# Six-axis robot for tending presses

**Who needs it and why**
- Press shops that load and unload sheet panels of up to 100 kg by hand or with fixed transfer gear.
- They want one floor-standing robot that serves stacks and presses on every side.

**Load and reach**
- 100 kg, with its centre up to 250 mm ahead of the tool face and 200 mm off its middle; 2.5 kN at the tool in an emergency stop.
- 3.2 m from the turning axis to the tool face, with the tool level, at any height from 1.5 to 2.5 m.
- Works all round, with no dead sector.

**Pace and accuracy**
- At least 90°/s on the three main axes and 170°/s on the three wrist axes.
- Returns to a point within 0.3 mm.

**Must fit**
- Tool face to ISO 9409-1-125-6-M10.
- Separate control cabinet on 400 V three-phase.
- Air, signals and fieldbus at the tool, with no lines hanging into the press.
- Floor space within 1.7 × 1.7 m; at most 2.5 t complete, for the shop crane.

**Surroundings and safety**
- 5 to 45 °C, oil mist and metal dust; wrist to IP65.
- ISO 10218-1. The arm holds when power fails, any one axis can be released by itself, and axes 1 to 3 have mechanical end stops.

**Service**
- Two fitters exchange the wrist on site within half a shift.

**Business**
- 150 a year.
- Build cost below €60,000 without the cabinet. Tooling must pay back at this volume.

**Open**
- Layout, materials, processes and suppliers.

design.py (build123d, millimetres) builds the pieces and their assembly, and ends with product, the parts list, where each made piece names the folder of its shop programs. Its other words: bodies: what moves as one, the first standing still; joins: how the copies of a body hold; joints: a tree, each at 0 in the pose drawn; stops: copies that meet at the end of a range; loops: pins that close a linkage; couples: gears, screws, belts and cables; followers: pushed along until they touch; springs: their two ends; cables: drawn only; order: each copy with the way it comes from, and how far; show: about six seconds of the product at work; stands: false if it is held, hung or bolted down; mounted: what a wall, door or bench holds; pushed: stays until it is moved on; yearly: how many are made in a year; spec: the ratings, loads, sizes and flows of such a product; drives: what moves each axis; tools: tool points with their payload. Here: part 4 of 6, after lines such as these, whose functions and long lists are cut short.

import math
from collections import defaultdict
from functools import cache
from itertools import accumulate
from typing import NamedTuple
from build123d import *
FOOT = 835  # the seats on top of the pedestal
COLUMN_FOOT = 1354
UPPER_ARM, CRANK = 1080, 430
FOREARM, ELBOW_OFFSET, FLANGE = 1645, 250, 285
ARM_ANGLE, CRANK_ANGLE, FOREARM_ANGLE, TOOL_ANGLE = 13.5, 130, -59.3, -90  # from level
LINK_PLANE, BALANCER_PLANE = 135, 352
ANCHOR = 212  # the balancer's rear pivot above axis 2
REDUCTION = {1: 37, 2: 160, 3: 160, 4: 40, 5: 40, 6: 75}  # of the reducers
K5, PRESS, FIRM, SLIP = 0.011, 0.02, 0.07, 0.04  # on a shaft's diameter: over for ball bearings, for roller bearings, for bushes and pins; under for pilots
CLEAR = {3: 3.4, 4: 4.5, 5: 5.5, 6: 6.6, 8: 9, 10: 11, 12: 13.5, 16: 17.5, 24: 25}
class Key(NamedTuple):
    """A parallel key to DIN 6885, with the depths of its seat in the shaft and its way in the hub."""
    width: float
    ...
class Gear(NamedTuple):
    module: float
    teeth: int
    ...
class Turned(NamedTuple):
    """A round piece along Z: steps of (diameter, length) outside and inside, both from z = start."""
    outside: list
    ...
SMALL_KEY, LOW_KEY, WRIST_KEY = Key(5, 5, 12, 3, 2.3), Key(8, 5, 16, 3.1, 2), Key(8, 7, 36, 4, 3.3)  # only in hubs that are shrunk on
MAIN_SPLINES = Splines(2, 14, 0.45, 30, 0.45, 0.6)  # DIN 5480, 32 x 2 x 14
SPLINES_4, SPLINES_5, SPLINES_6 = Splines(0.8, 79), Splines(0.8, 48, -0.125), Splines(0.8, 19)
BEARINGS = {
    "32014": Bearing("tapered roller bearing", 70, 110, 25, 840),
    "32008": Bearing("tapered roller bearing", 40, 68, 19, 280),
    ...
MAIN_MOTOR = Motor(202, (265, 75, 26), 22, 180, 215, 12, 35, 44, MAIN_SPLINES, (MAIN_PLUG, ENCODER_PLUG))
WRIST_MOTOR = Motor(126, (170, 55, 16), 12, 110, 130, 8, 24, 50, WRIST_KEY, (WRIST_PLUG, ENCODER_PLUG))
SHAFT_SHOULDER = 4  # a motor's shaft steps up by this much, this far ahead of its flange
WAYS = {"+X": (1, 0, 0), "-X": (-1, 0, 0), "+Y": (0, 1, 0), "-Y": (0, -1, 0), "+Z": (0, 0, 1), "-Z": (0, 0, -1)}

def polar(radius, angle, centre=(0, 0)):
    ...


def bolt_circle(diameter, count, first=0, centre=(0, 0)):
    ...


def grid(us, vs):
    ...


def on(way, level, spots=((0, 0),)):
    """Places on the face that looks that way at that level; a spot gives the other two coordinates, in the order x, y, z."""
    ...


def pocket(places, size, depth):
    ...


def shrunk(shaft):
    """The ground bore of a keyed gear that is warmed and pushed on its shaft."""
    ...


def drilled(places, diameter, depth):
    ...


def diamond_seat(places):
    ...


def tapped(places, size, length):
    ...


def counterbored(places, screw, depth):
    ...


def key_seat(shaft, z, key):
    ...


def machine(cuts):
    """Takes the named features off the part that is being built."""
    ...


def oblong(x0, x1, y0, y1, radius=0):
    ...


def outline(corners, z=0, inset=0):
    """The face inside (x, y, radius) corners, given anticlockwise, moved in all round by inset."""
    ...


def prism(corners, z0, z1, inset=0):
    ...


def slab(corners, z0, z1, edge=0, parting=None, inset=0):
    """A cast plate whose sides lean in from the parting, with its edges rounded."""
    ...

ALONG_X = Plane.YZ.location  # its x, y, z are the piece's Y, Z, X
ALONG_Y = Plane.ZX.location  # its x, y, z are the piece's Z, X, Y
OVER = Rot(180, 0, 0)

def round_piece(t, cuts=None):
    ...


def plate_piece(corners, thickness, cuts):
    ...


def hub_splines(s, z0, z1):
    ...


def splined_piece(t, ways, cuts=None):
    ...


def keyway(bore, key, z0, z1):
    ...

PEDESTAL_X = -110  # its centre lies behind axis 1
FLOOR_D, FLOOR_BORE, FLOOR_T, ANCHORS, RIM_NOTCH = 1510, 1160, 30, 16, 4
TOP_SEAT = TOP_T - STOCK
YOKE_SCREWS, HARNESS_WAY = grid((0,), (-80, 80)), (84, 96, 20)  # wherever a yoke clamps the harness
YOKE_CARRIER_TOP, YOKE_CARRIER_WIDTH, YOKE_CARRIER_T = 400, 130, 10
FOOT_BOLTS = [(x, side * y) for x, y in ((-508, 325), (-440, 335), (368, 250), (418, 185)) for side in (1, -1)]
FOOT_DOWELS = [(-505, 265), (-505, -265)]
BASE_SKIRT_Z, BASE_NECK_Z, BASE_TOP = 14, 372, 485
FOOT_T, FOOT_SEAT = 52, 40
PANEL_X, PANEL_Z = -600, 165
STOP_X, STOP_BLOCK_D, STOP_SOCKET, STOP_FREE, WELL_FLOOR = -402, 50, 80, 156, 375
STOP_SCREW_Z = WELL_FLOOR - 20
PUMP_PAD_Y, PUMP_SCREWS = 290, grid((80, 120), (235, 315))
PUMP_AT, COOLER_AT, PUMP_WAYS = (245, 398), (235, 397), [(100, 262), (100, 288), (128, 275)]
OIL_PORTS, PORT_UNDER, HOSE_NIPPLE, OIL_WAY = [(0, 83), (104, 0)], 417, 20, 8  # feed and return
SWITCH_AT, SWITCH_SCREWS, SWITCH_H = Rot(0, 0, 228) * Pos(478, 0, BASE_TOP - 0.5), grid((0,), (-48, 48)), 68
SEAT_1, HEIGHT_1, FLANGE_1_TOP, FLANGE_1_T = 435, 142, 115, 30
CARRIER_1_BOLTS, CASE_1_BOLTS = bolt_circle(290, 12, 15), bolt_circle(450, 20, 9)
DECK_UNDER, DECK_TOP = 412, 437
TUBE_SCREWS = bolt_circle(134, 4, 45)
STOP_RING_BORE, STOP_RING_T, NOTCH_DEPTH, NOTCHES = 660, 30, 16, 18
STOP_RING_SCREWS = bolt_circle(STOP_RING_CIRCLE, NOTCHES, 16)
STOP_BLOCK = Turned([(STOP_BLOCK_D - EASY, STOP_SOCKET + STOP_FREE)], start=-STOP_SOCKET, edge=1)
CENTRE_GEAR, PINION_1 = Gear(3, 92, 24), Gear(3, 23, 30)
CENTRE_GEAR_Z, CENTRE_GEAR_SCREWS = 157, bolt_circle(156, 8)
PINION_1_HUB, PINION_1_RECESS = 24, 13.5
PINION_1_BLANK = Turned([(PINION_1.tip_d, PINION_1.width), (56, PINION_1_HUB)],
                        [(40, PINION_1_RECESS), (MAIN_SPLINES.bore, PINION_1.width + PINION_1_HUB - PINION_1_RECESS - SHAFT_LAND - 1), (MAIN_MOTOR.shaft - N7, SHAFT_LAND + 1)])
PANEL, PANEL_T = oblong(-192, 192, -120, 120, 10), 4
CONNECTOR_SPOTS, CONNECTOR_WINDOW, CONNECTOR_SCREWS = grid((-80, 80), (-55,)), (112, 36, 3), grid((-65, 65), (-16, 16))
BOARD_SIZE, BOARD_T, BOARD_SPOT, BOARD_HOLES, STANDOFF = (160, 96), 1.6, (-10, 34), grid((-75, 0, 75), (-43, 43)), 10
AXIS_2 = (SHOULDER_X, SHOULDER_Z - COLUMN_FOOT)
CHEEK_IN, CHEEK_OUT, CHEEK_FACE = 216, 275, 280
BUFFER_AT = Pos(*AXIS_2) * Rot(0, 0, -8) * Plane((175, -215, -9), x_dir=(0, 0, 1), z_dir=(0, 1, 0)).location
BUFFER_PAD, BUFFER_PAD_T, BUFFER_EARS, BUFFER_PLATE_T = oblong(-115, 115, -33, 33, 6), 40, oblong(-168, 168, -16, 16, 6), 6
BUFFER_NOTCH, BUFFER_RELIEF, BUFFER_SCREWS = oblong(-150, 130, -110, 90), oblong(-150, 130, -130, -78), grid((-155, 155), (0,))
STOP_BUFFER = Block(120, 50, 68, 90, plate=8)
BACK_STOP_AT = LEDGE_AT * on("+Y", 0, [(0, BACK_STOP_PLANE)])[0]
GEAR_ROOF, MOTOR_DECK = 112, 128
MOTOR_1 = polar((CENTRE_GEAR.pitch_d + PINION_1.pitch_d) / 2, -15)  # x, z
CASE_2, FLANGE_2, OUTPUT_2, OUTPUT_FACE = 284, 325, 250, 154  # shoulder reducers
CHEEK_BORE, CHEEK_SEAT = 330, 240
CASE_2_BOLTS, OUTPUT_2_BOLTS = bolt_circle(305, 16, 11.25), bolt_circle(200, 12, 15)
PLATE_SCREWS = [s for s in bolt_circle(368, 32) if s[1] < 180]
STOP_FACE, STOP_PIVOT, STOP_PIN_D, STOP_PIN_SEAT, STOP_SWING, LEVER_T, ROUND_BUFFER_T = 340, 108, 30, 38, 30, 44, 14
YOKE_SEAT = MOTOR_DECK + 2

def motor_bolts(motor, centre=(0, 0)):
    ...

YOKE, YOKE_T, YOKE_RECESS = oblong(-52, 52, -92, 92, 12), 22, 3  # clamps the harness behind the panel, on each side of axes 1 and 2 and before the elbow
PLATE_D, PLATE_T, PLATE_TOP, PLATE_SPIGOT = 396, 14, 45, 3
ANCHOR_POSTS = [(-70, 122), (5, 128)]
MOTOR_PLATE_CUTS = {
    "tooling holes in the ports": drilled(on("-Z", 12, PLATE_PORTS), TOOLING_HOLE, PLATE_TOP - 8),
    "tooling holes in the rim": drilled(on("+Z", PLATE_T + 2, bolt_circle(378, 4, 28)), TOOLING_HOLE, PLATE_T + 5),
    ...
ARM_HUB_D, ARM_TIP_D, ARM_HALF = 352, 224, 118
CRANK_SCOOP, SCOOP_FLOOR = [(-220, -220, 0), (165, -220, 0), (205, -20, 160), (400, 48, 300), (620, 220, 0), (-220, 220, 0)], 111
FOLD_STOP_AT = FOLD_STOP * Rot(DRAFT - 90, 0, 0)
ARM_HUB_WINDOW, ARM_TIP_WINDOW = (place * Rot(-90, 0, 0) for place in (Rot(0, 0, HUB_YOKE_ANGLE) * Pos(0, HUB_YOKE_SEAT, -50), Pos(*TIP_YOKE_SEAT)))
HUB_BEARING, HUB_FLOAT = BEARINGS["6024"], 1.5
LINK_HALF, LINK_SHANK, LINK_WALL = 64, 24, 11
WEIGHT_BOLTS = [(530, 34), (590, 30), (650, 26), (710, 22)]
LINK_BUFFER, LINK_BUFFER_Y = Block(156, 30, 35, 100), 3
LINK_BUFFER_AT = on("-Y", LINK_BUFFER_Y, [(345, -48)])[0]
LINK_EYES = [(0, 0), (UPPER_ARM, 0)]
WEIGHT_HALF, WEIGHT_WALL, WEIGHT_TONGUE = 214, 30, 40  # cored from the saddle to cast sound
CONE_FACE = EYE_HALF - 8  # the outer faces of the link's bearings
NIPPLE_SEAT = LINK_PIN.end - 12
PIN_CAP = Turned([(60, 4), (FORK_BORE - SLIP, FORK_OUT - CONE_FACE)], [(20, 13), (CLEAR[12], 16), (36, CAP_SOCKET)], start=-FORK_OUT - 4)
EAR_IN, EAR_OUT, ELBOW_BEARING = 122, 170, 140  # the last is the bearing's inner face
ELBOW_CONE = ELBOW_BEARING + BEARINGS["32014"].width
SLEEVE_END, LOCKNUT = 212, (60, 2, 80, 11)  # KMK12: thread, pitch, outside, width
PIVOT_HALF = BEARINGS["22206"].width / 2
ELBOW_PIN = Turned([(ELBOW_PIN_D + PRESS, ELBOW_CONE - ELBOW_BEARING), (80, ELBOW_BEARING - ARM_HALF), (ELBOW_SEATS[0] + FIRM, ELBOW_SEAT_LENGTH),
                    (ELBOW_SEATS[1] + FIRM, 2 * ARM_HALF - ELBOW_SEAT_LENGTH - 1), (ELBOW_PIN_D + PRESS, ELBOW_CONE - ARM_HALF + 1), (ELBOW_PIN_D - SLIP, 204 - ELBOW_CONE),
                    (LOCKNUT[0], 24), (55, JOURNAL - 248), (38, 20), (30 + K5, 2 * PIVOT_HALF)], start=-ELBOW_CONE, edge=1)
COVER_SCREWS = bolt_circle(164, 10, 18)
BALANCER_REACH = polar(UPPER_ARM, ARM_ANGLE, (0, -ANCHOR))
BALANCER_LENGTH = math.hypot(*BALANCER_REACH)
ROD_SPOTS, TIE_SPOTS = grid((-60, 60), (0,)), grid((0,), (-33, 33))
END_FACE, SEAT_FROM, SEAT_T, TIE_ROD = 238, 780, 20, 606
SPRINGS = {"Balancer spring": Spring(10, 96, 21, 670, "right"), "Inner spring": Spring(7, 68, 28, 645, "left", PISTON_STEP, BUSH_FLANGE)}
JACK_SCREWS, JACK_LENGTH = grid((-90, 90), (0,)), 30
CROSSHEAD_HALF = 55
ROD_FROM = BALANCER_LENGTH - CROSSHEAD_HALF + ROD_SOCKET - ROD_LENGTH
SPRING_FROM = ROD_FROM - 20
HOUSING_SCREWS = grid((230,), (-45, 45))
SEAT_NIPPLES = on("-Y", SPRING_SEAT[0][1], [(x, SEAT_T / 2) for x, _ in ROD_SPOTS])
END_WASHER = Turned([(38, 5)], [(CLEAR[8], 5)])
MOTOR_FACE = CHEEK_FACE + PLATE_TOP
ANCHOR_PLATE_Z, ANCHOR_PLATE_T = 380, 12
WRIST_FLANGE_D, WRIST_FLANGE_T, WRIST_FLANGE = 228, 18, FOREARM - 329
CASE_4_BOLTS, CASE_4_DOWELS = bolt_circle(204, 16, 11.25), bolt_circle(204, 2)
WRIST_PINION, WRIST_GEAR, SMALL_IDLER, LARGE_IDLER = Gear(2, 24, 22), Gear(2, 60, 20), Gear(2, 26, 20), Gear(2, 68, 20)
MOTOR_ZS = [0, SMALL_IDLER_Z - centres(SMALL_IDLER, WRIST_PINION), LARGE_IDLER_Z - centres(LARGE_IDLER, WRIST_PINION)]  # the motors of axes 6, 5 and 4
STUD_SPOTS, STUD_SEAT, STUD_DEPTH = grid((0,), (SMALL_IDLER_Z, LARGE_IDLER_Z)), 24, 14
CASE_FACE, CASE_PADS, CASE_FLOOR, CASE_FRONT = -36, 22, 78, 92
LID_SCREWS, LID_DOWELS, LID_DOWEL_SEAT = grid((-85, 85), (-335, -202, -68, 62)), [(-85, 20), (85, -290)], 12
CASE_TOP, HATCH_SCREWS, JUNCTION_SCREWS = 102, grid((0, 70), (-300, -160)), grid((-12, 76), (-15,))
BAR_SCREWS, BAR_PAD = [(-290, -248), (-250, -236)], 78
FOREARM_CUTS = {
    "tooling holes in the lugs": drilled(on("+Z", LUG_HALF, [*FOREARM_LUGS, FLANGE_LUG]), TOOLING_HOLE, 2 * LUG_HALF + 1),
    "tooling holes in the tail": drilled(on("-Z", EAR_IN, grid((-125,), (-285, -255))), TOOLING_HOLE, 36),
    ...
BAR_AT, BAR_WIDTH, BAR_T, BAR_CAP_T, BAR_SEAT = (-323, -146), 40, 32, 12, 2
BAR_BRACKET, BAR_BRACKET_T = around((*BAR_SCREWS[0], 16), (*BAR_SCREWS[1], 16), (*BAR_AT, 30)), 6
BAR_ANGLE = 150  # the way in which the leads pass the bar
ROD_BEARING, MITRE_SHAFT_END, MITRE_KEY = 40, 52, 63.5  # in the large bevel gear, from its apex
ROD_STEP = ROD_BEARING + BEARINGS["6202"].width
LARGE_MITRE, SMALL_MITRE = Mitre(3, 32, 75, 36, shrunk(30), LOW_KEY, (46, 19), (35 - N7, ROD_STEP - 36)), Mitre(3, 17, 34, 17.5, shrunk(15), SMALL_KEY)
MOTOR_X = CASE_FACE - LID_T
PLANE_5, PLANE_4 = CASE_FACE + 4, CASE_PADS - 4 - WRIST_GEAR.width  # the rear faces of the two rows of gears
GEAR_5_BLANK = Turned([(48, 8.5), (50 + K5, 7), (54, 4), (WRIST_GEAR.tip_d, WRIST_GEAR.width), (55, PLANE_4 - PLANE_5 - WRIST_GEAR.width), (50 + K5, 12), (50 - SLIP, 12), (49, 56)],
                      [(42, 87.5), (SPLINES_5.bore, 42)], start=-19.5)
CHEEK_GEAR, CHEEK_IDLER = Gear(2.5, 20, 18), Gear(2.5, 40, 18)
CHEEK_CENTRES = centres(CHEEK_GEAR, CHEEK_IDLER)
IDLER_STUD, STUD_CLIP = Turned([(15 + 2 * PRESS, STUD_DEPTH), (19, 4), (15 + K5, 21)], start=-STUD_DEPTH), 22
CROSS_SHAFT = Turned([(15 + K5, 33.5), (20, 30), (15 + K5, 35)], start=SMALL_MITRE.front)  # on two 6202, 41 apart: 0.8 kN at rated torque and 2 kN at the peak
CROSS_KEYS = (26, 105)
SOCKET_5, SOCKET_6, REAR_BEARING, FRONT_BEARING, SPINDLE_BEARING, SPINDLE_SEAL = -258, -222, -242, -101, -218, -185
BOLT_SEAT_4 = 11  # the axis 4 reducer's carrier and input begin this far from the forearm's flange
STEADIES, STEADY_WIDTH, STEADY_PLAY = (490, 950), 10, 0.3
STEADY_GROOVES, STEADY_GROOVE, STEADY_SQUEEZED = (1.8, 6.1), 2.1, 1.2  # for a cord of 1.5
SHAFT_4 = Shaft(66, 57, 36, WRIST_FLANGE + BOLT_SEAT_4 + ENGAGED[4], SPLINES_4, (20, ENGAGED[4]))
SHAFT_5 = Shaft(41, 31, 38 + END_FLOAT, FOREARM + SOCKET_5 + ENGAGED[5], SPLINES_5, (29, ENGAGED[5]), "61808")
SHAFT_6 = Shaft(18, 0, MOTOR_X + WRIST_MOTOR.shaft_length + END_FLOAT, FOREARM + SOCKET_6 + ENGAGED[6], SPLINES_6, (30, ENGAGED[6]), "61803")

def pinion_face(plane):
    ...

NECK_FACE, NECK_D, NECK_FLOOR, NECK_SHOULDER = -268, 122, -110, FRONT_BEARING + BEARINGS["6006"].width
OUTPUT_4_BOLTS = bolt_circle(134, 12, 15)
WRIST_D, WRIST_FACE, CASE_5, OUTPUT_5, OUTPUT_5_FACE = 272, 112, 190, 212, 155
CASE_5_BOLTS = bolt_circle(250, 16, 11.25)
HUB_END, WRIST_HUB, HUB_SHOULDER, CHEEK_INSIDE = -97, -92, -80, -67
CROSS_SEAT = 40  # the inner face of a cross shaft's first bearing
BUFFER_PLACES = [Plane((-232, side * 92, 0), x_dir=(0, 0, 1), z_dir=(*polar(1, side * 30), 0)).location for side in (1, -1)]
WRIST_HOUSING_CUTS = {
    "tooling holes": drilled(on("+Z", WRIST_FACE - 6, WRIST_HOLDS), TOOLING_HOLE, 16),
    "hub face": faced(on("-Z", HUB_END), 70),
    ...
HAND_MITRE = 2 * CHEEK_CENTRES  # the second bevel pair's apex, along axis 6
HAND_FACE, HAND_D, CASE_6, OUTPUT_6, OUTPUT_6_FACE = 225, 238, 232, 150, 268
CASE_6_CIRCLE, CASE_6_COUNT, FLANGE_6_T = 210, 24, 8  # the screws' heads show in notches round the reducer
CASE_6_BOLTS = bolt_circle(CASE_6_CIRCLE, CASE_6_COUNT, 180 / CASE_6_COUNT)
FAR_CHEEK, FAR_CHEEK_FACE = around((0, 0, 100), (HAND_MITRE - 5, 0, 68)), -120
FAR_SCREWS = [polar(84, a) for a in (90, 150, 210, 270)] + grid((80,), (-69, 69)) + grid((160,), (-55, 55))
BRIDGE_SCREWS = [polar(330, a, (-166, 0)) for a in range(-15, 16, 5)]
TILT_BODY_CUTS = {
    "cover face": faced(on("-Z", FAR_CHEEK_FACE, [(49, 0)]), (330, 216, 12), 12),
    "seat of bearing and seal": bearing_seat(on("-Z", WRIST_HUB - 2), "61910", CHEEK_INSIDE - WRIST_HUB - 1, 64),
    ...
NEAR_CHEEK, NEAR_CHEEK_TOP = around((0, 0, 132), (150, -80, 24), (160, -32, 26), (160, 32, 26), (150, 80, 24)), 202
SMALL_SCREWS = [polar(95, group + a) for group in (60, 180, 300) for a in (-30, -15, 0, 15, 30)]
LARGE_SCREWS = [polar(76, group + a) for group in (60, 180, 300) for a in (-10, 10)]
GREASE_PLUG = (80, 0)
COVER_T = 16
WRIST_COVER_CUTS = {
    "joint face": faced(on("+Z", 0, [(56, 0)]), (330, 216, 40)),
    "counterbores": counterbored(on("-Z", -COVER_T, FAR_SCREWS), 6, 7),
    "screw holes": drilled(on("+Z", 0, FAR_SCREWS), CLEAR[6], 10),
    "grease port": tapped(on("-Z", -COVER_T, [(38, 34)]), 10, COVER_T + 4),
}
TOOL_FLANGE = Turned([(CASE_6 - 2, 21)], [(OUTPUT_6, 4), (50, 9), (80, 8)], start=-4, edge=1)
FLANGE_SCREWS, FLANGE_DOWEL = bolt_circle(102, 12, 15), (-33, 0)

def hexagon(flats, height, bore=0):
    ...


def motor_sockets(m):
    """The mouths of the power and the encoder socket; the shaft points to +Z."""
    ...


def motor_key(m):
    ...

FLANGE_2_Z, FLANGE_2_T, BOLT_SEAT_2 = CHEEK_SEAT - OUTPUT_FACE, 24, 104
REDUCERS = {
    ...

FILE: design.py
    "Axis 5 reducer carrier": (Turned([(160, 55), (OUTPUT_5 - SLIP, 24)], [(40.1, 50), (0, 29)], start=WRIST_FACE - 36),
                               {"small": tapped(on("+Z", OUTPUT_5_FACE, SMALL_SCREWS + [GREASE_PLUG]), 8, 14), "large": tapped(on("+Z", OUTPUT_5_FACE, LARGE_SCREWS), 10, 18)}),
    "Axis 5 reducer input": (Turned([(30 + K5, LARGE_MITRE.back - MITRE_SHAFT_END), (40, 50)], start=MITRE_SHAFT_END), {"key seat": key_seat(30 + K5, MITRE_KEY, LOW_KEY)}),
    "Axis 6 reducer case": (Turned([(170 - SLIP, 5), (CASE_6, 37)], [(OUTPUT_6 + 0.1, 42)], start=HAND_FACE - 5, edge=1),
                            {"screws": drilled(on("-Z", HAND_FACE, CASE_6_BOLTS), CLEAR[8], FLANGE_6_T + 1),
                             "notches": pocket([Rot(0, 0, 360 * (k + 0.5) / CASE_6_COUNT) * Pos(CASE_6_CIRCLE / 2 + 8, 0, HAND_FACE + 37) for k in range(CASE_6_COUNT)],
                                               (31, 15, 7.5), 37 - FLANGE_6_T)}),
    "Axis 6 reducer carrier": (Turned([(OUTPUT_6 - SLIP, 48)], [(24.1, 36), (0, 12)], start=HAND_FACE - 5),
                               {"screws": tapped(on("+Z", OUTPUT_6_FACE, FLANGE_SCREWS), 8, 16), "pin": diamond_seat(on("+Z", OUTPUT_6_FACE, [FLANGE_DOWEL]))}),
    "Axis 6 reducer input": (Turned([(15 + K5, 16.5), (24, 71)], start=SMALL_MITRE.front), {"key seat": key_seat(15 + K5, CROSS_KEYS[0], SMALL_KEY)}),
}


def make_reducer(name):
    return round_piece(*REDUCERS[name])


def make_shoulder_reducer_input():
    """Its splines have the play to run 0.07 off centre."""
    blank = Turned([(61.9, 11.8), (53.9, 91.1)], [(0, 63.9), (MAIN_SPLINES.bore, 30), (MAIN_MOTOR.shaft + 2, 9)], start=60.1)
    return splined_piece(blank, hub_splines(MAIN_SPLINES._replace(play=0.14), 125, 154))


def make_axis_4_reducer_input():
    blank = Turned([(78, 10), (84, 20), (78, 10)], [(SPLINES_4.bore, 40)], start=BOLT_SEAT_4, edge=1)
    return splined_piece(blank, hub_splines(SPLINES_4, blank.start, blank.end))


def make_coupling():
    blank, end = Turned([(40, 82)], [(shrunk(WRIST_MOTOR.shaft), 47), (SPLINES_6.bore, 35)], start=MOTOR_X + SHAFT_SHOULDER), MOTOR_X + WRIST_MOTOR.shaft_length
    return splined_piece(blank, [keyway(WRIST_MOTOR.shaft, WRIST_KEY, MOTOR_X, end), *hub_splines(SPLINES_6, end, blank.end)])


def make_plug(plug):
    return round_piece(Turned([(plug.outside, 20), (plug.thread - 1, 18)], [(plug.thread, 10), (0, 28)], start=-10, edge=1))


def make_connector():
    """A bulkhead housing of size 24 B with its insert."""
    with BuildPart() as housing:
        extrude(outline(oblong(-70, 70, -21.5, 21.5, 4)), 4, dir=(0, 0, 1))
        extrude(outline(oblong(-59, 59, -21, 21, 4)), 28, dir=(0, 0, 1))
        extrude(outline(oblong(-54, 54, -17, 17, 3)), -25, dir=(0, 0, 1))
        extrude(outline(oblong(-55, 55, -17, 17, 3), 18), 12, dir=(0, 0, 1), mode=Mode.SUBTRACT)
        machine({"screws": drilled(on("+Z", 4, CONNECTOR_SCREWS), CLEAR[4], 5), "contacts": drilled(on("+Z", 18, grid(range(-44, 45, 8), (-9, 0, 9))), 3, 8)})
    return housing.part


def make_oil_unit():
    """Cooler, filter and pump motor on a back plate; it lies in the base's coordinates."""
    with BuildPart() as unit:
        add(ALONG_Y * prism(oblong(215, 335, 65, 240, 12), PUMP_PAD_Y, PUMP_PAD_Y + 10))
        add(Pos(*COOLER_AT) * round_piece(Turned([(70, 50), (150, 25), (200, 40), (194, 3), (200, 40), (184, 122)], start=130, edge=3)))
        add(Pos(*PUMP_AT) * round_piece(Turned([(130, 60), (156, 18), (120, 14)], start=395, edge=3)))
        add(Pos(*polar(104, 30, PUMP_AT)) * round_piece(Turned([(56, 25), (68, 140), (44, 22)], start=210, edge=3)))
        add(Pos(*PUMP_AT) * prism(oblong(70, 104, -50, 0, 6), 170, 320))
        add([Pos(*spot, 473) * hexagon(13, 7) for spot in bolt_circle(138, 8, 0, PUMP_AT)])
        machine({"screws": drilled(on("+Y", PUMP_PAD_Y + 10, PUMP_SCREWS), CLEAR[8], 11)})
    return unit.part


def make_zone_switch():
    with BuildPart() as switch:
        extrude(outline(oblong(-14, 14, -56, 56, 4)), SWITCH_H, dir=(0, 0, 1))
        add([prism(oblong(-22, 22, -62, 62, 6), z, z + 20) for z in (12, SWITCH_H - 20)])
        machine({"screws": drilled(on("+Z", SWITCH_H, SWITCH_SCREWS), CLEAR[6], SWITCH_H + 1)})
    return switch.part


def make_nipple():
    return hexagon(11, 4) + round_piece(Turned([(8, 6), (5, 10), (6.5, 4)], start=-6))


def make_air_fitting():
    return hexagon(22, 6, 10) + round_piece(Turned([(16, 20), (14, 26)], [(10, 46)], start=-20))


def make_round_buffer():
    return round_piece(Turned([(8, 12), (52, ROUND_BUFFER_T)], start=-12, edge=1))


def make_oil_filler():
    return hexagon(22, 8) + round_piece(Turned([(4, 40), (16, 20), (26, 14)], start=-52))


def make_vent():
    return hexagon(19, 5) + round_piece(Turned([(10, 13), (28, 11)], start=-8, edge=1))


def make_arm_buffer():
    with BuildPart() as buffer:
        extrude(outline(BUFFER_EARS), BUFFER_PLATE_T, dir=(0, 0, 1))
        extrude(outline(BUFFER_PAD), BUFFER_PLATE_T + BUFFER_PAD_T, dir=(0, 0, 1))
        fillet(buffer.edges().group_by(Axis.Z)[-1], 3)
        machine({"holes": drilled(on("+Z", BUFFER_PLATE_T, BUFFER_SCREWS), CLEAR[8], BUFFER_PLATE_T + 1)})
    return buffer.part


def make_block_buffer(b):
    seats = on("+Z", b.height, b.screws)
    return plate_piece(oblong(-b.length / 2, b.length / 2, -b.width / 2, b.width / 2, 4), b.height,
                       {"holes": drilled(seats, CLEAR[8], b.height + 1), "heads": counterbored(seats, 8, b.height - b.plate)})


GLANDS = on("-Y", -102, [(16, 52), (-16, 52), (16, 28)])


def make_tool_socket():
    with BuildPart() as box:
        extrude(outline(oblong(-28, 28, -52, 52, 5)), 5, dir=(0, 0, 1))
        add(slab(oblong(-28, 28, -36, 36, 6), 5, 66, 4, parting=5))
        add([p * round_piece(Turned([(17, 40), (22, 22), (19, 8)], start=-70)) for p in GLANDS])
        machine({"screws": drilled(on("+Z", 5, grid((0,), (-44, 44))), CLEAR[6], 6)})
    return box.part


# ================================================================ where everything goes, in the order of assembly
PLACES, BODIES, JOINS = defaultdict(list), defaultdict(list), []

UPRIGHT = Rot(90, 0, 0)
PEDESTAL, BASE, PEDESTAL_YOKE = Pos(PEDESTAL_X, 0, 0), Pos(0, 0, FOOT), Pos(0, 0, YOKE_CARRIER_TOP)
COLUMN = Pos(0, 0, COLUMN_FOOT) * UPRIGHT
SHOULDER = COLUMN * Pos(*AXIS_2)
ARM = SHOULDER * Rot(0, 0, ARM_ANGLE)
CRANK_AT = SHOULDER * Pos(0, 0, LINK_PLANE) * Rot(0, 0, CRANK_ANGLE)
LINK = CRANK_AT * Pos(CRANK, 0) * Rot(0, 0, ARM_ANGLE - CRANK_ANGLE)
ELBOW_AT = ARM * Pos(UPPER_ARM, 0) * Rot(0, 0, FOREARM_ANGLE - ARM_ANGLE)
FORE = ELBOW_AT * Pos(0, ELBOW_OFFSET)
WRIST = FORE * Pos(FOREARM, 0)
HAND = WRIST * Rot(0, 0, TOOL_ANGLE - FOREARM_ANGLE)
BALANCER = SHOULDER * Pos(0, ANCHOR, BALANCER_PLANE) * Rot(0, 0, math.degrees(math.atan2(*BALANCER_REACH[::-1])))
PANEL_AT = BASE * Plane((PANEL_X, 0, PANEL_Z), x_dir=(0, -1, 0), z_dir=(-1, 0, 0)).location
BAR_PLACE = FORE * Plane((*BAR_AT, BAR_PAD - BAR_BRACKET_T), x_dir=(0, 0, -1), z_dir=(*polar(1, BAR_ANGLE), 0)).location * Pos(0, 0, -BAR_WIDTH / 2)
ABOUT = Rot(0, 180, 0)
COLUMN_YOKE, STOP_PIVOT_AT = Pos(0, 0, COLUMN_FOOT + YOKE_SEAT), COLUMN * Pos(STOP_FACE, STOP_PIVOT)
BOARD_AT = PANEL_AT * Pos(*BOARD_SPOT, PANEL_T - STANDOFF) * ABOUT
TOOL_SOCKET_AT = FORE * ALONG_Y * Pos(JUNCTION_SCREWS[0][1], 32, CASE_TOP)
MOTORS = {
    1: (MAIN_MOTOR, COLUMN * Plane((MOTOR_1[0], MOTOR_DECK, MOTOR_1[1]), x_dir=(-1, 0, 0), z_dir=(0, -1, 0)).location, "column"),
    2: (MAIN_MOTOR, SHOULDER * Pos(0, 0, -MOTOR_FACE), "column"),
    3: (MAIN_MOTOR, SHOULDER * Pos(0, 0, MOTOR_FACE) * ABOUT, "column"),
    **{axis: (WRIST_MOTOR, FORE * Plane((MOTOR_X, 0, z), x_dir=(0, 0, -1), z_dir=(1, 0, 0)).location, "forearm") for axis, z in zip((6, 5, 4), MOTOR_ZS)},
}
DRIVEN_BY, SPINDLES, COUPLES = {}, [], []


def up(z):
    return Pos(0, 0, z)


def point(frame, x=0, y=0, z=0):
    return [round(v, 4) for v in (frame * Pos(x, y, z)).position]


def toward(frame, way="+Z"):
    return [round(v, 7) for v in (frame * Pos(WAYS.get(way, way))).position - frame.position]


def copy(name, place, body, into=None, how="press"):
    PLACES[name].append(place)
    label = f"{name}-{len(PLACES[name])}"
    BODIES[body].append(label)
    if into:
        JOINS.append([label, into, how])
    return label


def step(copies, frame=None, way="+Z", travel=300):
    put = {"put": copies if isinstance(copies, list) else [copies]}
    return put | {"from": toward(frame, way), "travel": travel} if frame is not None else put


def moves(copies, frame, *legs):
    """A step of several straight moves, given from the place outward."""
    return step(copies) | {"path": [toward(frame, leg) for leg in legs]}


def group(name, steps, frame, way="+Z", travel=400):
    return [{"group": name, "steps": steps}, step("@" + name, frame, way, travel)]


def screws(size, length, frame, places, body):
    return step([copy(f"Screw M{size}x{length}", frame * p, body) for p in places], frame * places[0], travel=length + 5)


def bearing(code, place, inner, outer):
    """Both rings; inner and outer are the body and, unless the ring slides, the copy that it is pressed on or into."""
    return [copy(f"Bearing {code} inner", place, *inner), copy(f"Bearing {code} outer", place, *outer)]


def circlip(size, place, body):
    """It goes in last, against the bearing whose face is at the place."""
    return step(copy(f"Circlip {size}", place, body), place, travel=200)


def dowels(places, sunk, body, into):
    """In a joint face: a round dowel, sunk so deep, and a diamond pin whose lands stand across the line to it."""
    first, second = places
    across = Plane(second.position, x_dir=first.position - second.position, z_dir=Plane(second).z_dir).location
    return step([copy("Dowel 8x24", first * up(-sunk), body, into), copy("Diamond pin", across, body, into)], first)


def plugs(frame, cut, body, sunk=0):
    """Flush screw plugs in the ports through which a gear room is filled and drained."""
    return step([copy("Grease plug", frame * p * up(-sunk), body) for p in cut.places], frame * cut.places[0], travel=20)


def vent(frame, cut, body):
    place = frame * cut.places[0]
    return step(copy("Vent", place, body), place, travel=20)


def key_in(shaft, key, frame, diameter, z, body):
    place = frame * Pos((diameter + K5) / 2 - key.seat, 0, z)
    return step(copy(f"Key {key.width}x{key.height}x{key.length}", place, body, shaft), frame, "+X", 20)


def clocked(frame, like):
    """The frame, turned about its Z until its X points as the other's does."""
    return Plane(frame.position, x_dir=Plane(like).x_dir, z_dir=Plane(frame).z_dir).location


def meshed(frame, mate, ratio=1, teeth=None):
    """The frame of a gear, turned until a gap faces the mate's tooth; ratio is the mate's teeth over its own."""
    own, other = Plane(frame), Plane(mate)
    reach = own.origin - other.origin
    there, here = (reach - other.z_dir * reach.dot(other.z_dir)).normalized(), (own.z_dir * reach.dot(own.z_dir) - reach).normalized()
    tangent = other.z_dir.cross(there)
    angle = math.atan2(other.x_dir.dot(tangent), other.x_dir.dot(there)) * ratio + math.pi / teeth
    return Plane(own.origin, x_dir=here * math.cos(angle) + tangent * math.sin(angle), z_dir=own.z_dir).location


def spindle(body, carrier, frame, drive, ratio, pair, unit=False):
    """A shaft of a drive train: its hinge, and the mesh or reducer that ties it to the next."""
    SPINDLES.append({"name": body, "type": "hinge", "on": carrier, "moves": body, "at": point(frame), "axis": toward(frame)})
    COUPLES.append({"follows": body, "drive": drive, "ratio": ratio, "between": pair} | ({"unit": True} if unit else {}))


def motor(axis, like):
    """A motor, turned to suit the keyway or splines of the frame given: the steps, and the rotor."""
    m, place, body = MOTORS[axis]
    size, turned = "Main" if m is MAIN_MOTOR else "Wrist", clocked(place, like)
    fixed = [copy(f"{size} motor {part}", place, body) for part in ("stator", "brake", "encoder")]
    rotor = copy(f"{size} motor rotor", turned, f"rotor {axis}")
    DRIVEN_BY[axis] = [fixed[0], rotor]
    keys = [key_in(rotor, m.drive, turned, m.shaft, motor_key(m), f"rotor {axis}")] if isinstance(m.drive, Key) else []
    return [step([*fixed, rotor]), *keys], rotor


def mount_motor(axis, steps):
    m, place, body = MOTORS[axis]
    sockets = [place * s for s in motor_sockets(m)]
    return [*group(f"motor {axis}", steps, place, "-Z", 500),
            screws(m.bolt, 40 if m is MAIN_MOTOR else 30, place, on("-Z", -m.flange, motor_bolts(m)), body),
            step([copy(plug.name, s, body) for s, plug in zip(sockets, m.plugs)], sockets[0], travel=30)]


def yoke(seat, body, *way_out):
    holder = copy("Harness yoke", seat, body)
    return [moves(holder, seat, (0, 0, 100), *way_out), screws(6, 30, seat, on("+Z", YOKE_T, YOKE_SCREWS), body),
            moves(copy("Harness grommet", seat * up(YOKE_RECESS), body, holder), seat, (0, 0, 100), *way_out)]


def block_buffer(name, b, seat, body):
    return [step(copy(name, seat, body), seat), screws(8, 20, seat, on("+Z", b.plate, b.screws), body)]


def pedestal():
    floor = copy("Floor flange", PEDESTAL, "base")
    drum = copy("Pedestal drum", PEDESTAL * up(FLOOR_T), "base", floor, "weld")  # MAG fillet welds all round
    carrier = copy("Yoke carrier", PEDESTAL_YOKE * up(-YOKE_CARRIER_T), "base", drum, "weld")  # lowered near the middle, and slid forward until both ends touch
    top = copy("Top plate", PEDESTAL * up(FOOT - TOP_SEAT), "base", drum, "weld")
    return [step(floor), step(drum, BASE), moves(carrier, BASE, (-45, 0, 0), (0, 0, 500)), step(top, BASE),
            step([copy("Dowel 16x40", BASE * Pos(*s, -20), "base", top) for s in FOOT_DOWELS], BASE)]


def axis_1():
    seat = BASE * up(SEAT_1)
    base, column = copy("Base", BASE, "base"), copy("Column", COLUMN, "column")
    unit = [copy(f"Axis 1 reducer {part}", seat, body) for part, body in (("carrier", "base"), ("case", "column"), ("input", "centre gear"))]
    gear = copy("Centre gear", seat * up(CENTRE_GEAR_Z), "centre gear")
    place = meshed(MOTORS[1][1] * up(SHAFT_SHOULDER + PINION_1_BLANK.end) * OVER, seat, CENTRE_GEAR.teeth / PINION_1.teeth, PINION_1.teeth)
    steps, rotor = motor(1, place)
    pinion = copy("Axis 1 pinion", place, "rotor 1", rotor)
    spindle("centre gear", "column", seat * up(HEIGHT_1 - 20), "axis 1", -REDUCTION[1], [unit[2], unit[0]], True)
    spindle("rotor 1", "column", place, "centre gear", -CENTRE_GEAR.teeth / PINION_1.teeth, [pinion, gear])
    return [
        {"group": "axis 1 reducer", "steps": [step(unit), step(gear, seat), screws(8, 35, seat, on("+Z", CENTRE_GEAR_Z + CENTRE_GEAR.width, CENTRE_GEAR_SCREWS), "centre gear")]},
        {"group": "base", "steps": [step(base), step(copy("Cable tube", seat, "base"), seat), screws(6, 16, seat, on("+Z", 8, TUBE_SCREWS), "base"),
                                    step([copy("Hose nipple", BASE * p, "base") for p in on("-Z", PORT_UNDER, OIL_PORTS)], seat, "-Z", 30),
                                    step(copy("Stop block", BASE * Pos(STOP_X, 0, WELL_FLOOR), "base"), seat),
                                    step(copy("Set screw M8x10", BASE * on("-X", STOP_X - STOP_BLOCK.outside[0][0] / 2 - 10, [(0, STOP_SCREW_Z)])[0], "base"), seat, "-X", 30),
                                    step(copy("Stop ring", BASE * up(BASE_TOP), "base"), seat),
                                    screws(10, 30, BASE, on("+Z", BASE_TOP + STOP_RING_T - NOTCH_DEPTH, STOP_RING_SCREWS), "base")]},
        *group("turret", [
            step(column), step(copy("Seal 110x130", up(COLUMN_FOOT + MOTOR_DECK - 14), "column", column), BASE),
            step("@axis 1 reducer", seat, "-Z"), screws(12, 45, seat, on("-Z", FLANGE_1_TOP - FLANGE_1_T, CASE_1_BOLTS), "column"),
            step("@base", seat, "-Z", 400), screws(16, 50, BASE, on("-Z", DECK_UNDER, CARRIER_1_BOLTS), "base")], BASE),
        *(step(copy("Bolt M24x70", BASE * p, "base"), BASE, travel=100) for p in on("+Z", FOOT_SEAT, FOOT_BOLTS)),
        *mount_motor(1, [*steps, step(pinion, place, "-Z"), step(copy("End washer", place * up(PINION_1_RECESS) * OVER, "rotor 1"), place, "-Z"),
                         screws(8, 20, place, on("-Z", PINION_1_RECESS - END_WASHER.end), "rotor 1")]),
    ]

def shoulder_drive(axis, side, link, angle, *ready):
    """Reducer, motor plate and motor in one cheek; ready are the steps that bring the driven link in line."""
    face = side * up(OUTPUT_FACE)
    output = face * Rot(0, 0, angle)
    unit = [copy("Shoulder reducer case", face, "column"), copy("Shoulder reducer carrier", output, link), copy("Shoulder reducer input", face, f"rotor {axis}")]
    plate = side * up(CHEEK_FACE)
    steps, rotor = motor(axis, face)
    spindle(f"rotor {axis}", "column", face, f"axis {axis}", REDUCTION[axis] * (-1 if axis == 2 else 1), [unit[2], unit[1]], True)
    return [step(unit, side), screws(12, 45, side, on("+Z", CHEEK_SEAT + FLANGE_2_T, CASE_2_BOLTS), "column"),
            *ready, screws(16, 130, output, on("+Z", BOLT_SEAT_2, OUTPUT_2_BOLTS), link),
            *group(f"motor plate {axis}", [step(copy("Motor plate", plate, "column")), step(copy("Plate O-ring", plate, "column"), side, "-Z"),
                                           plugs(plate, MOTOR_PLATE_CUTS["grease ports"], "column")], side),
            screws(10, 30, plate, on("+Z", PLATE_T, PLATE_SCREWS), "column"), *mount_motor(axis, steps)]


def shoulder():
    buffer = COLUMN * BUFFER_AT
    arm, crank = copy("Upper arm", ARM, "upper arm"), copy("Crank", CRANK_AT, "crank")
    hub = bearing("6024", SHOULDER * up(SCOOP_FLOOR - HUB_BEARING.width), ("crank", crank), ("upper arm",))
    return [moves(copy("Arm buffer", buffer, "column"), buffer, (0, 0, 36), (0, -150, 0), (0, 0, 500)), screws(8, 20, buffer, on("+Z", BUFFER_PLATE_T, BUFFER_SCREWS), "column"),
            {"group": "arm and crank", "steps": [step(arm), *yoke(ARM * ARM_HUB_WINDOW, "upper arm"), *yoke(ARM * ARM_TIP_WINDOW, "upper arm"),
                                                 *block_buffer("Stop buffer", STOP_BUFFER, ARM * FOLD_STOP_AT, "upper arm"), step(hub, SHOULDER), step(crank, SHOULDER)]},
            *shoulder_drive(3, SHOULDER, "crank", CRANK_ANGLE, moves("@arm and crank", SHOULDER, (0, 0, -7), (0, 700, 0))),
            *shoulder_drive(2, SHOULDER * ABOUT, "upper arm", -ARM_ANGLE), *block_buffer("Stop buffer", STOP_BUFFER, COLUMN * BACK_STOP_AT, "column")]


LINE = FORE * ALONG_X  # its Z is axis 4
KEYED = clocked(LINE, FORE * Rot(0, -90, 0))


def steadied_shaft(axis, s, body, ring_name, tube, tube_body):
    """A long shaft with its two steadies, pushed into the tube round it from the forearm's tip."""
    shaft, b = copy(f"Axis {axis} shaft", KEYED, body), BEARINGS[s.steady]
    steps = [step(shaft)]
    for shoulder_at in (LINE * up(STEADIES[0]) * OVER, LINE * up(STEADIES[1])):
        mouth = shoulder_at * up(b.width) * OVER
        ring = copy(ring_name, mouth, tube_body)
        cords = [step(copy(f"{ring_name} O-ring", mouth * up(z), tube_body, f"Axis {axis - 1} shaft-1"), mouth, way, 20) for z, way in zip(STEADY_GROOVES, ("-Z", "+Z"))]
        steps += [*group(ring.lower(), [step(ring), *cords, step(bearing(s.steady, shoulder_at, (body, shaft), (tube_body, ring)), shoulder_at, travel=30)], shoulder_at, travel=550),
                  circlip(b.bore, shoulder_at * up(b.width), body) | {"travel": 550}]
    return group(f"shaft {axis}", steps, LINE, travel=1500)


class Wheel(NamedTuple):
    """A gear of the gear case in its place."""
    copy: str
    body: str
    gear: Gear
    place: Location


def in_mesh(name, body, gear, frame, mate, shaft=None):
    place = meshed(frame, mate.place, mate.gear.teeth / gear.teeth, gear.teeth)
    wheel = Wheel(copy(name, place, body, shaft), body, gear, place)
    spindle(body, "forearm", Pos(place.position) * Rot(*LINE.orientation), mate.body, -mate.gear.teeth / gear.teeth, [wheel.copy, mate.copy])
    return wheel


def idler(name, body, gear, seat, holder, mate):
    """An idler on its stud, which stands on the seat: the wheel, and its steps."""
    stud = copy("Gear case stud", seat, "forearm", holder)
    wheel = in_mesh(name, body, gear, seat * up(4 + gear.width) * OVER, mate)
    bearings = [step(bearing("6002", wheel.place * up(z), ("forearm", stud), (body, wheel.copy)), wheel.place) for z in (2, 11)]
    return wheel, [step(stud, seat), *group(body, [step(wheel.copy), *bearings], seat), circlip(15, seat * up(STUD_CLIP), "forearm")]


def wrist_motor(axis, plane, mate):
    frame = LINE * Pos(0, MOTOR_ZS[6 - axis], pinion_face(plane)) * OVER
    pinion = in_mesh(f"Axis {axis} pinion", f"rotor {axis}", WRIST_PINION, frame, mate, f"Wrist motor rotor-{axis - 3}")
    steps, _ = motor(axis, pinion.place)
    return mount_motor(axis, [*steps, step(pinion.copy, LINE)])


def forearm():
    """The forearm on the bench, with its gear case, the three motors and the three long shafts.

    Gears 4 and 5 get their bearings under the press and go in as one cluster; its two end bearings slide into forearm and lid.
    """
    arm, lid = copy("Forearm", FORE, "forearm"), copy("Gear case lid", LINE * up(MOTOR_X), "forearm")
    shaft = copy("Axis 4 shaft", KEYED, "shaft 4")
    at_4, at_5 = KEYED * up(PLANE_4), KEYED * up(PLANE_5)
    gear_4 = Wheel(copy("Axis 4 gear", at_4, "shaft 4", shaft), "shaft 4", WRIST_GEAR, at_4)
    gear_5 = Wheel(copy("Axis 5 gear", at_5, "shaft 5"), "shaft 5", WRIST_GEAR, at_5)
    seats = [LINE * Pos(*spot, CASE_PADS) * OVER for spot in STUD_SPOTS]
    small_4, small_4_steps = idler("Small idler", "small idler 4", SMALL_IDLER, seats[0], arm, gear_4)
    large_4, large_4_steps = idler("Axis 4 idler", "idler 4", LARGE_IDLER, seats[1], arm, small_4)
    small_5, small_5_steps = idler("Small idler", "idler 5", SMALL_IDLER, LINE * Pos(*STUD_SPOTS[0], CASE_FACE), lid, gear_5)
    motors = [*wrist_motor(4, PLANE_4, large_4), *wrist_motor(5, PLANE_5, small_5)]
    steps, rotor = motor(6, KEYED)
    return [
        step(arm), dowels([LINE * p for p in on("+Z", WRIST_FLANGE, CASE_4_DOWELS)], 14, "forearm", arm),
        step(copy("Seal 75x95", LINE * up(CASE_PADS + 12), "forearm", arm), LINE, "-Z"),
        *small_4_steps, *large_4_steps,
        *group("shaft 4", [
            step(gear_4.copy), step(shaft, LINE), step(bearing("61816", LINE * up(CASE_PADS), ("shaft 4", gear_4.copy), ("forearm",)), LINE, travel=1400),
            step(copy("Seal 50x68", at_4 * up(14), "shaft 4", gear_4.copy), LINE, "-Z"),
            *group("gear 5", [  # a split plate between the two gears presses the middle bearing in by its outer ring
                step(gear_5.copy), step(bearing("61910", at_4, ("shaft 5", gear_5.copy), ("shaft 4", gear_4.copy)), LINE),
                step(bearing("61810", LINE * up(CASE_FACE - BEARINGS["61810"].width), ("shaft 5", gear_5.copy), ("forearm",)), LINE, "-Z")], LINE, "-Z")], LINE, "-Z", 1900),
        dowels([LINE * p for p in on("-Z", CASE_FACE, LID_DOWELS)], LID_DOWEL_SEAT, "forearm", arm),
        *group("gear case lid", [step(lid), step(copy("Seal 48x62", at_5 * up(GEAR_5_BLANK.start + 1), "forearm", lid), LINE), *small_5_steps], LINE, "-Z", 600),
        screws(8, 35, LINE, on("-Z", MOTOR_X, LID_SCREWS), "forearm"),
        *motors, *mount_motor(6, [*steps, step(copy("Coupling", KEYED, "rotor 6", rotor), LINE)]), plugs(FORE, FOREARM_CUTS["grease ports"], "forearm"),
        vent(FORE, FOREARM_CUTS["vent port"], "forearm"),
        *steadied_shaft(5, SHAFT_5, "shaft 5", "Tube steady", SHAFT_4, "shaft 4"), *steadied_shaft(6, SHAFT_6, "rotor 6", "Rod steady", SHAFT_5, "shaft 5"),
    ]


def wrist_neck():
    """The wrist housing with the axis 4 reducer and the two driving bevel gears."""
    neck, tip = WRIST * ALONG_X, LINE * up(WRIST_FLANGE)
    housing = copy("Wrist housing", WRIST, "wrist")
    unit = [copy("Axis 4 reducer case", tip, "forearm"), copy("Axis 4 reducer carrier", tip, "wrist"), copy("Axis 4 reducer input", KEYED * up(WRIST_FLANGE), "shaft 4")]
    apex = KEYED * up(FOREARM)
    tube, rod = copy("Bevel shaft", apex, "shaft 5"), copy("Bevel spindle", apex, "rotor 6")
    bevel = copy("Large bevel gear", KEYED * up(FOREARM - LARGE_MITRE.back), "shaft 5", tube)
    spindle("shaft 4", "forearm", tip, "axis 4", -REDUCTION[4], [unit[2], unit[1]], True)
    return [
        step(housing), step(copy("Seal 35x47", neck * up(NECK_SHOULDER + 1), "wrist", housing), LINE, "-Z"), step(copy("Neck ring", neck, "wrist", housing), LINE, "-Z"),
        {"group": "large bevel gear", "steps": [step(bevel), step(bearing("6202", neck * up(-ROD_STEP), ("rotor 6", rod), ("shaft 5", bevel)), LINE),
                                                circlip(35, neck * up(-ROD_BEARING), "shaft 5")]},
        step(copy("Seal sleeve", WRIST, "wrist", housing), WRIST, "-Z"),
        moves("@large bevel gear", WRIST, (2, 0, 0), (0, 0, 250)),
        *group("bevel shaft", [step(tube), step(copy("Seal 17x28", neck * up(SPINDLE_SEAL), "shaft 5", tube), LINE, "-Z"),
                               step(bearing("61910", neck * up(REAR_BEARING), ("shaft 5", tube), ("wrist",)), LINE, "-Z"),
                               step(bearing("6006", neck * up(FRONT_BEARING), ("shaft 5", tube), ("wrist", housing)), LINE),
                               step(copy("Bevel spacer", neck * up(NECK_SHOULDER), "shaft 5"), LINE), key_in(tube, LOW_KEY, apex, 30, -MITRE_KEY, "shaft 5")], LINE, "-Z"),
        circlip(72, neck * up(REAR_BEARING) * OVER, "wrist"),
        *group("bevel spindle", [step(rod), step(bearing("61805", neck * up(SPINDLE_BEARING), ("rotor 6", rod), ("shaft 5", tube)), LINE, "-Z")], LINE, "-Z"),
        step(unit, LINE, "-Z"), screws(10, 65, tip, on("-Z", BOLT_SEAT_4, OUTPUT_4_BOLTS), "wrist"),
        moves(copy("Gear shim", neck * up(-ROD_BEARING), "rotor 6"), WRIST, (25, 0, 0), (0, 0, 250)),
        key_in(rod, SMALL_KEY, apex, 15, -CROSS_KEYS[0], "rotor 6"),
        moves(copy("Small bevel gear", KEYED * up(FOREARM - SMALL_MITRE.back), "rotor 6", rod), WRIST, (25, 0, 0), (0, 0, 250)),
        step(copy("Port plug", WRIST * WRIST_HOUSING_CUTS["grease port"].places[0] * up(-2), "wrist"), LINE, travel=25),
    ]


def forearm_and_wrist():
    steps = [*wrist_neck(), *wrist()]
    return [*forearm(), *group("wrist", steps, LINE, travel=200),
            *(screws(10, 35, LINE, on("-Z", WRIST_FLANGE - WRIST_FLANGE_T, CASE_4_BOLTS[k:k + 4]), "forearm") for k in range(0, len(CASE_4_BOLTS), 4))]


def cross_shaft(body, carrier, seat, bevel_at):
    """A bevel gear's shaft with its two bearings and keys: the shaft, and the steps that push it in from the far side."""
    place = bevel_at * up(SMALL_MITRE.back) * OVER
    shaft = copy("Cross shaft", place, body)
    inner, outer = (bearing("6202", place * up(z), (body, shaft), (carrier, seat)) for z in (CROSS_SEAT, -WRIST_HUB - BEARINGS["6202"].width))
    steps = [step(shaft), step(inner, place, "-Z"), step(outer, place), step(copy("Bevel shim", place * up(SMALL_MITRE.back), body), place, "-Z"),
             step(copy("Gear shim", place * up(-WRIST_HUB), body), place), *(key_in(shaft, SMALL_KEY, place, 15, z, body) for z in CROSS_KEYS)]
    return shaft, [*group(body, steps, place), circlip(35, place * up(-WRIST_HUB), carrier)]


def wrist():
    """Axes 5 and 6."""
    housing, tool = "Wrist housing-1", HAND * ALONG_X
    body = copy("Tilt body", HAND, "hand")
    first_at = meshed(WRIST * up(-SMALL_MITRE.back), PLACES["Small bevel gear"][0], teeth=SMALL_MITRE.teeth)
    spurs_at = [clocked(WRIST * up(-CROSS_SHAFT.end), first_at)]
    for k, gear, mate in ((1, CHEEK_IDLER, CHEEK_GEAR), (2, CHEEK_GEAR, CHEEK_IDLER)):
        spurs_at.append(meshed(HAND * Pos(k * CHEEK_CENTRES, 0, -CROSS_SHAFT.end), spurs_at[-1], mate.teeth / gear.teeth, gear.teeth))
    second_at = clocked(HAND * Pos(HAND_MITRE, 0, -SMALL_MITRE.back), spurs_at[2])
    last_at = meshed(tool * up(HAND_MITRE + SMALL_MITRE.back) * OVER, second_at, teeth=SMALL_MITRE.teeth)
    wheel_at = meshed(WRIST * up(LARGE_MITRE.back) * OVER, PLACES["Large bevel gear"][0], teeth=LARGE_MITRE.teeth)
    first_shaft, first_steps = cross_shaft("wrist cross shaft", "wrist", housing, first_at)
    second_shaft, second_steps = cross_shaft("hand cross shaft", "hand", body, second_at)
    input_5_at, input_6_at = clocked(WRIST, wheel_at), clocked(tool * up(HAND_MITRE), last_at)
    unit_5 = [copy("Axis 5 reducer case", WRIST, "wrist"), copy("Axis 5 reducer carrier", HAND, "hand"), copy("Axis 5 reducer input", input_5_at, "input 5")]
    unit_6 = [copy("Axis 6 reducer case", tool, "hand"), copy("Axis 6 reducer carrier", tool, "flange"), copy("Axis 6 reducer input", input_6_at, "input 6")]
    wheel = copy("Large bevel gear", wheel_at, "input 5", unit_5[2])
    first, second = copy("Small bevel gear", first_at, "wrist cross shaft", first_shaft), copy("Small bevel gear", second_at, "hand cross shaft", second_shaft)
    last = copy("Small bevel gear", last_at, "input 6", unit_6[2])
    stud = copy("Idler stud", HAND * Pos(CHEEK_CENTRES, 0, WRIST_HUB - 2) * OVER, "hand", body)
    spurs = [copy("Cheek gear", spurs_at[0], "wrist cross shaft", first_shaft), copy("Cheek idler", spurs_at[1], "cheek idler"),
             copy("Cheek gear", spurs_at[2], "hand cross shaft", second_shaft)]
    spindle("input 5", "wrist", wheel_at, "axis 5", -REDUCTION[5], [unit_5[2], unit_5[1]], True)
    spindle("shaft 5", "wrist", PLACES["Bearing 6006 inner"][0], "input 5", -1, ["Large bevel gear-1", wheel])
    spindle("input 6", "hand", last_at, "axis 6", REDUCTION[6], [unit_6[2], unit_6[1]], True)
    spindle("hand cross shaft", "hand", second_at, "input 6", -1, [second, last])
    spindle("cheek idler", "hand", spurs_at[1], "hand cross shaft", -CHEEK_GEAR.teeth / CHEEK_IDLER.teeth, [spurs[1], spurs[2]])
    spindle("wrist cross shaft", "wrist", first_at * up(-20), "cheek idler", -CHEEK_IDLER.teeth / CHEEK_GEAR.teeth, [spurs[0], spurs[1]])
    spindle("rotor 6", "wrist", PLACES["Small bevel gear"][0], "wrist cross shaft", -1, ["Small bevel gear-1", first])
    flange = tool * up(OUTPUT_6_FACE)
    return [
        moves(first, WRIST, (20, 0, 0), (0, 0, 250)), *first_steps,
        *group("axis 5 reducer", [step(unit_5), key_in(unit_5[2], LOW_KEY, input_5_at, 30, MITRE_KEY, "input 5"), step(wheel, WRIST, "-Z")], WRIST),
        screws(8, 35, WRIST, on("+Z", WRIST_FACE + 18, CASE_5_BOLTS), "wrist"),
        *group("hand", [
            step(body), step(copy("Seal 55x72", HAND * up(CHEEK_INSIDE - 11), "hand", body), HAND, "-Z"), moves(second, HAND, (0, 0, 15), (150, 0, 0)),
            *second_steps, step(stud, HAND, "-Z"),
            *group("axis 6 reducer", [step(unit_6), key_in(unit_6[2], SMALL_KEY, input_6_at, 15, CROSS_KEYS[0], "input 6"), step(last, tool, "-Z")], tool),
            screws(8, 20, tool, on("+Z", HAND_FACE + FLANGE_6_T, CASE_6_BOLTS), "hand"),
            step(copy("Diamond pin", flange * Pos(*FLANGE_DOWEL), "flange", unit_6[1]), tool),
            step(copy("Tool flange", flange, "flange"), tool), screws(8, 20, flange, on("+Z", TOOL_FLANGE.end - 9, FLANGE_SCREWS), "flange")], HAND, "-Z"),
        step(bearing("61910", WRIST * up(WRIST_HUB), ("wrist", housing), ("hand", body)), WRIST, "-Z"),
        step(copy("Wrist cheek", HAND, "hand"), HAND),
        screws(8, 45, HAND, on("+Z", NEAR_CHEEK_TOP - 12, SMALL_SCREWS + [GREASE_PLUG]), "hand"),
        screws(10, 50, HAND, on("+Z", NEAR_CHEEK_TOP - 12, LARGE_SCREWS), "hand"),
        screws(10, 35, HAND, on("+Z", NEAR_CHEEK_TOP - 34, BRIDGE_SCREWS), "hand"),
        step([spurs[0], spurs[2]], HAND, "-Z"),
        *group("cheek idler", [step(spurs[1]), *(step(bearing("6002", spurs_at[1] * up(z), ("hand", stud), ("cheek idler", spurs[1])), HAND) for z in (0, 9))], HAND, "-Z"),
        circlip(15, PLACES["Idler stud"][-1] * up(STUD_CLIP), "hand"),
        step(copy("Wrist cover", HAND * up(FAR_CHEEK_FACE), "hand"), HAND, "-Z"),
        plugs(HAND * up(FAR_CHEEK_FACE), WRIST_COVER_CUTS["grease port"], "hand"), plugs(HAND, TILT_BODY_CUTS["grease port"], "hand", 0.3), vent(HAND, TILT_BODY_CUTS["cheek port"], "hand"),
        screws(6, 20, HAND, on("-Z", FAR_CHEEK_FACE - COVER_T + 7, FAR_SCREWS), "hand"),
        *(step(copy("Round buffer", WRIST * p, "wrist"), WRIST * p, travel=20) for p in BUFFER_PLACES),
    ]


def elbow():
    near, far = ELBOW_AT, ELBOW_AT * ABOUT
    pin, cover = copy("Elbow pin", near, "upper arm", "Upper arm-1"), copy("Elbow cover", near * up(EAR_OUT), "forearm")
    steps = [step(pin, far, travel=800), step(copy("Elbow spacer", near * up(ARM_HALF), "upper arm"), near)]
    for side in (near, far):
        steps += [step(copy("Seal 80x100", side * up(ELBOW_BEARING - 12), "forearm", "Forearm-1"), side),
                  step(bearing("32014", side * up(ELBOW_BEARING), ("upper arm", pin), ("forearm", "Forearm-1")), side)]
    return [*steps, *group("elbow cover", [step(cover), step(copy("Seal 80x100", near * up(EAR_OUT + 2), "forearm", cover), far)], near),
            step(copy("Elbow sleeve", near * up(ELBOW_CONE), "upper arm"), near), step(copy("Locknut", near * up(SLEEVE_END), "upper arm"), near),
            step(copy("Elbow cap", far * up(EAR_OUT), "forearm"), far), *(screws(8, 25, side, on("+Z", EAR_OUT + 8, COVER_SCREWS), "forearm") for side in (near, far))]


def linkage():
    link, bench, pins = copy("Link", LINK, "link"), [], []
    for eye, body, fork in zip(LINK_EYES, ("crank", "forearm"), ("Crank-1", "Forearm-1")):
        place = LINK * Pos(*eye)
        pin = copy("Link pin", place, body, fork)
        for side in (place, place * ABOUT):
            bench += [step(bearing("32008", side * up(CONE_FACE - 19), (body, pin), ("link", link)), side), step(copy("Seal 50x68", side * up(CONE_FACE), "link", link), side)]
        pins += [step(pin, place), step(copy("Pin cap", place, body), place, "-Z", 100), screws(12, 35, place, on("-Z", PIN_CAP.start + 13), body),
                 step(copy("Grease nipple", place * up(NIPPLE_SEAT), body), place, travel=20)]
    bench += block_buffer("Link buffer", LINK_BUFFER, LINK * LINK_BUFFER_AT, "link")
    return [*group("link", [step(link), *bench], CRANK_AT, "+X"), *pins, step(copy("Counterweight", LINK, "link"), LINK, "+Y"),
            screws(16, 65, LINK, on("-Z", -LINK_HALF - 2 - WEIGHT_TONGUE, WEIGHT_BOLTS), "link")]


def balancer():
    line, pivot, head_at = BALANCER * ALONG_X, SHOULDER * Pos(0, ANCHOR), BALANCER * Pos(BALANCER_LENGTH, 0)
    eye, seat, head = copy("Balancer eye", BALANCER, "balancer"), copy("Spring seat", line * up(SEAT_FROM), "balancer"), copy("Crosshead", head_at, "balancer rods")
    pin = copy("Anchor pin", pivot, "column", "Motor plate-1")

    def pair(name, spots, x, body, into=None):
        return [copy(name, line * Pos(*s, x), body, into) for s in spots]

    return [
        step(pin, SHOULDER),
        *group("balancer", [
            step(head), step(bearing("22206", head_at * up(-PIVOT_HALF), ("upper arm", "Elbow pin-1"), ("balancer rods", head)), BALANCER),
            step(pair("Balancer rod", ROD_SPOTS, ROD_FROM, "balancer rods"), line, "-Z"),
            screws(12, 90, head_at, on("+X", CROSSHEAD_HALF - 24, ROD_SPOTS), "balancer rods"),
            *group("spring seat", [step(seat), step(pair("Rod bush", ROD_SPOTS, SEAT_FROM, "balancer", seat), line, "-Z")], line, "-Z", 500),
            *(step(pair(name, ROD_SPOTS, SPRING_FROM + s.rear, "balancer"), line, "-Z", 500) for name, s in SPRINGS.items()),
            *(s for piston, spot in zip(pair("Piston", ROD_SPOTS, ROD_FROM, "balancer rods"), ROD_SPOTS)  # a guarded press holds them down for their screws
              for s in group(piston.lower(), [step(piston), step(pair("Spring guide", [spot], SPRING_FROM, "balancer rods"), line)], line, "-Z")),
            screws(12, 40, line, on("-Z", ROD_FROM - 17, ROD_SPOTS), "balancer rods"),
            *group("balancer eye", [step(eye), step(bearing("22206", BALANCER * up(-PIVOT_HALF), ("column", pin), ("balancer", eye)), BALANCER),
                                    circlip(62, BALANCER * up(PIVOT_HALF), "balancer"),
                                    step([copy("Jack screw", BALANCER * p, "balancer") for p in on("-X", END_FACE - JACK_LENGTH, JACK_SCREWS)], line, "-Z", 40),
                                    step(pair("Tie rod", TIE_SPOTS, SEAT_FROM + 38, "balancer"), line), step(pair("Nut M16", TIE_SPOTS, SEAT_FROM - 14.8, "balancer"), line)], line, "-Z", 600),
            step(pair("Nut M16", TIE_SPOTS, SEAT_FROM + SEAT_T, "balancer"), line, travel=30),
            step(copy("Balancer housing", BALANCER, "balancer"), line, travel=1000), screws(6, 12, BALANCER, on("+Z", 54, HOUSING_SCREWS), "balancer"),
            step([copy("Grease nipple", line * up(SEAT_FROM) * p, "balancer") for p in SEAT_NIPPLES], BALANCER, "-Z", 30)], BALANCER),
        step(copy("End washer", ELBOW_AT * up(ELBOW_PIN.end), "upper arm"), ELBOW_AT), screws(8, 20, ELBOW_AT, on("+Z", ELBOW_PIN.end + 5), "upper arm"),
        step(copy("Crosshead cap", head_at, "balancer rods", head), BALANCER),
        step(copy("Anchor spacer", pivot, "column"), SHOULDER), step([copy("Anchor post", SHOULDER * Pos(*s, MOTOR_FACE), "column") for s in ANCHOR_POSTS], SHOULDER, travel=400),
        step(copy("Anchor plate", SHOULDER * up(ANCHOR_PLATE_Z), "column"), SHOULDER),
        screws(12, 85, SHOULDER, on("+Z", ANCHOR_PLATE_Z + ANCHOR_PLATE_T, ANCHOR_POSTS), "column"),
    ]
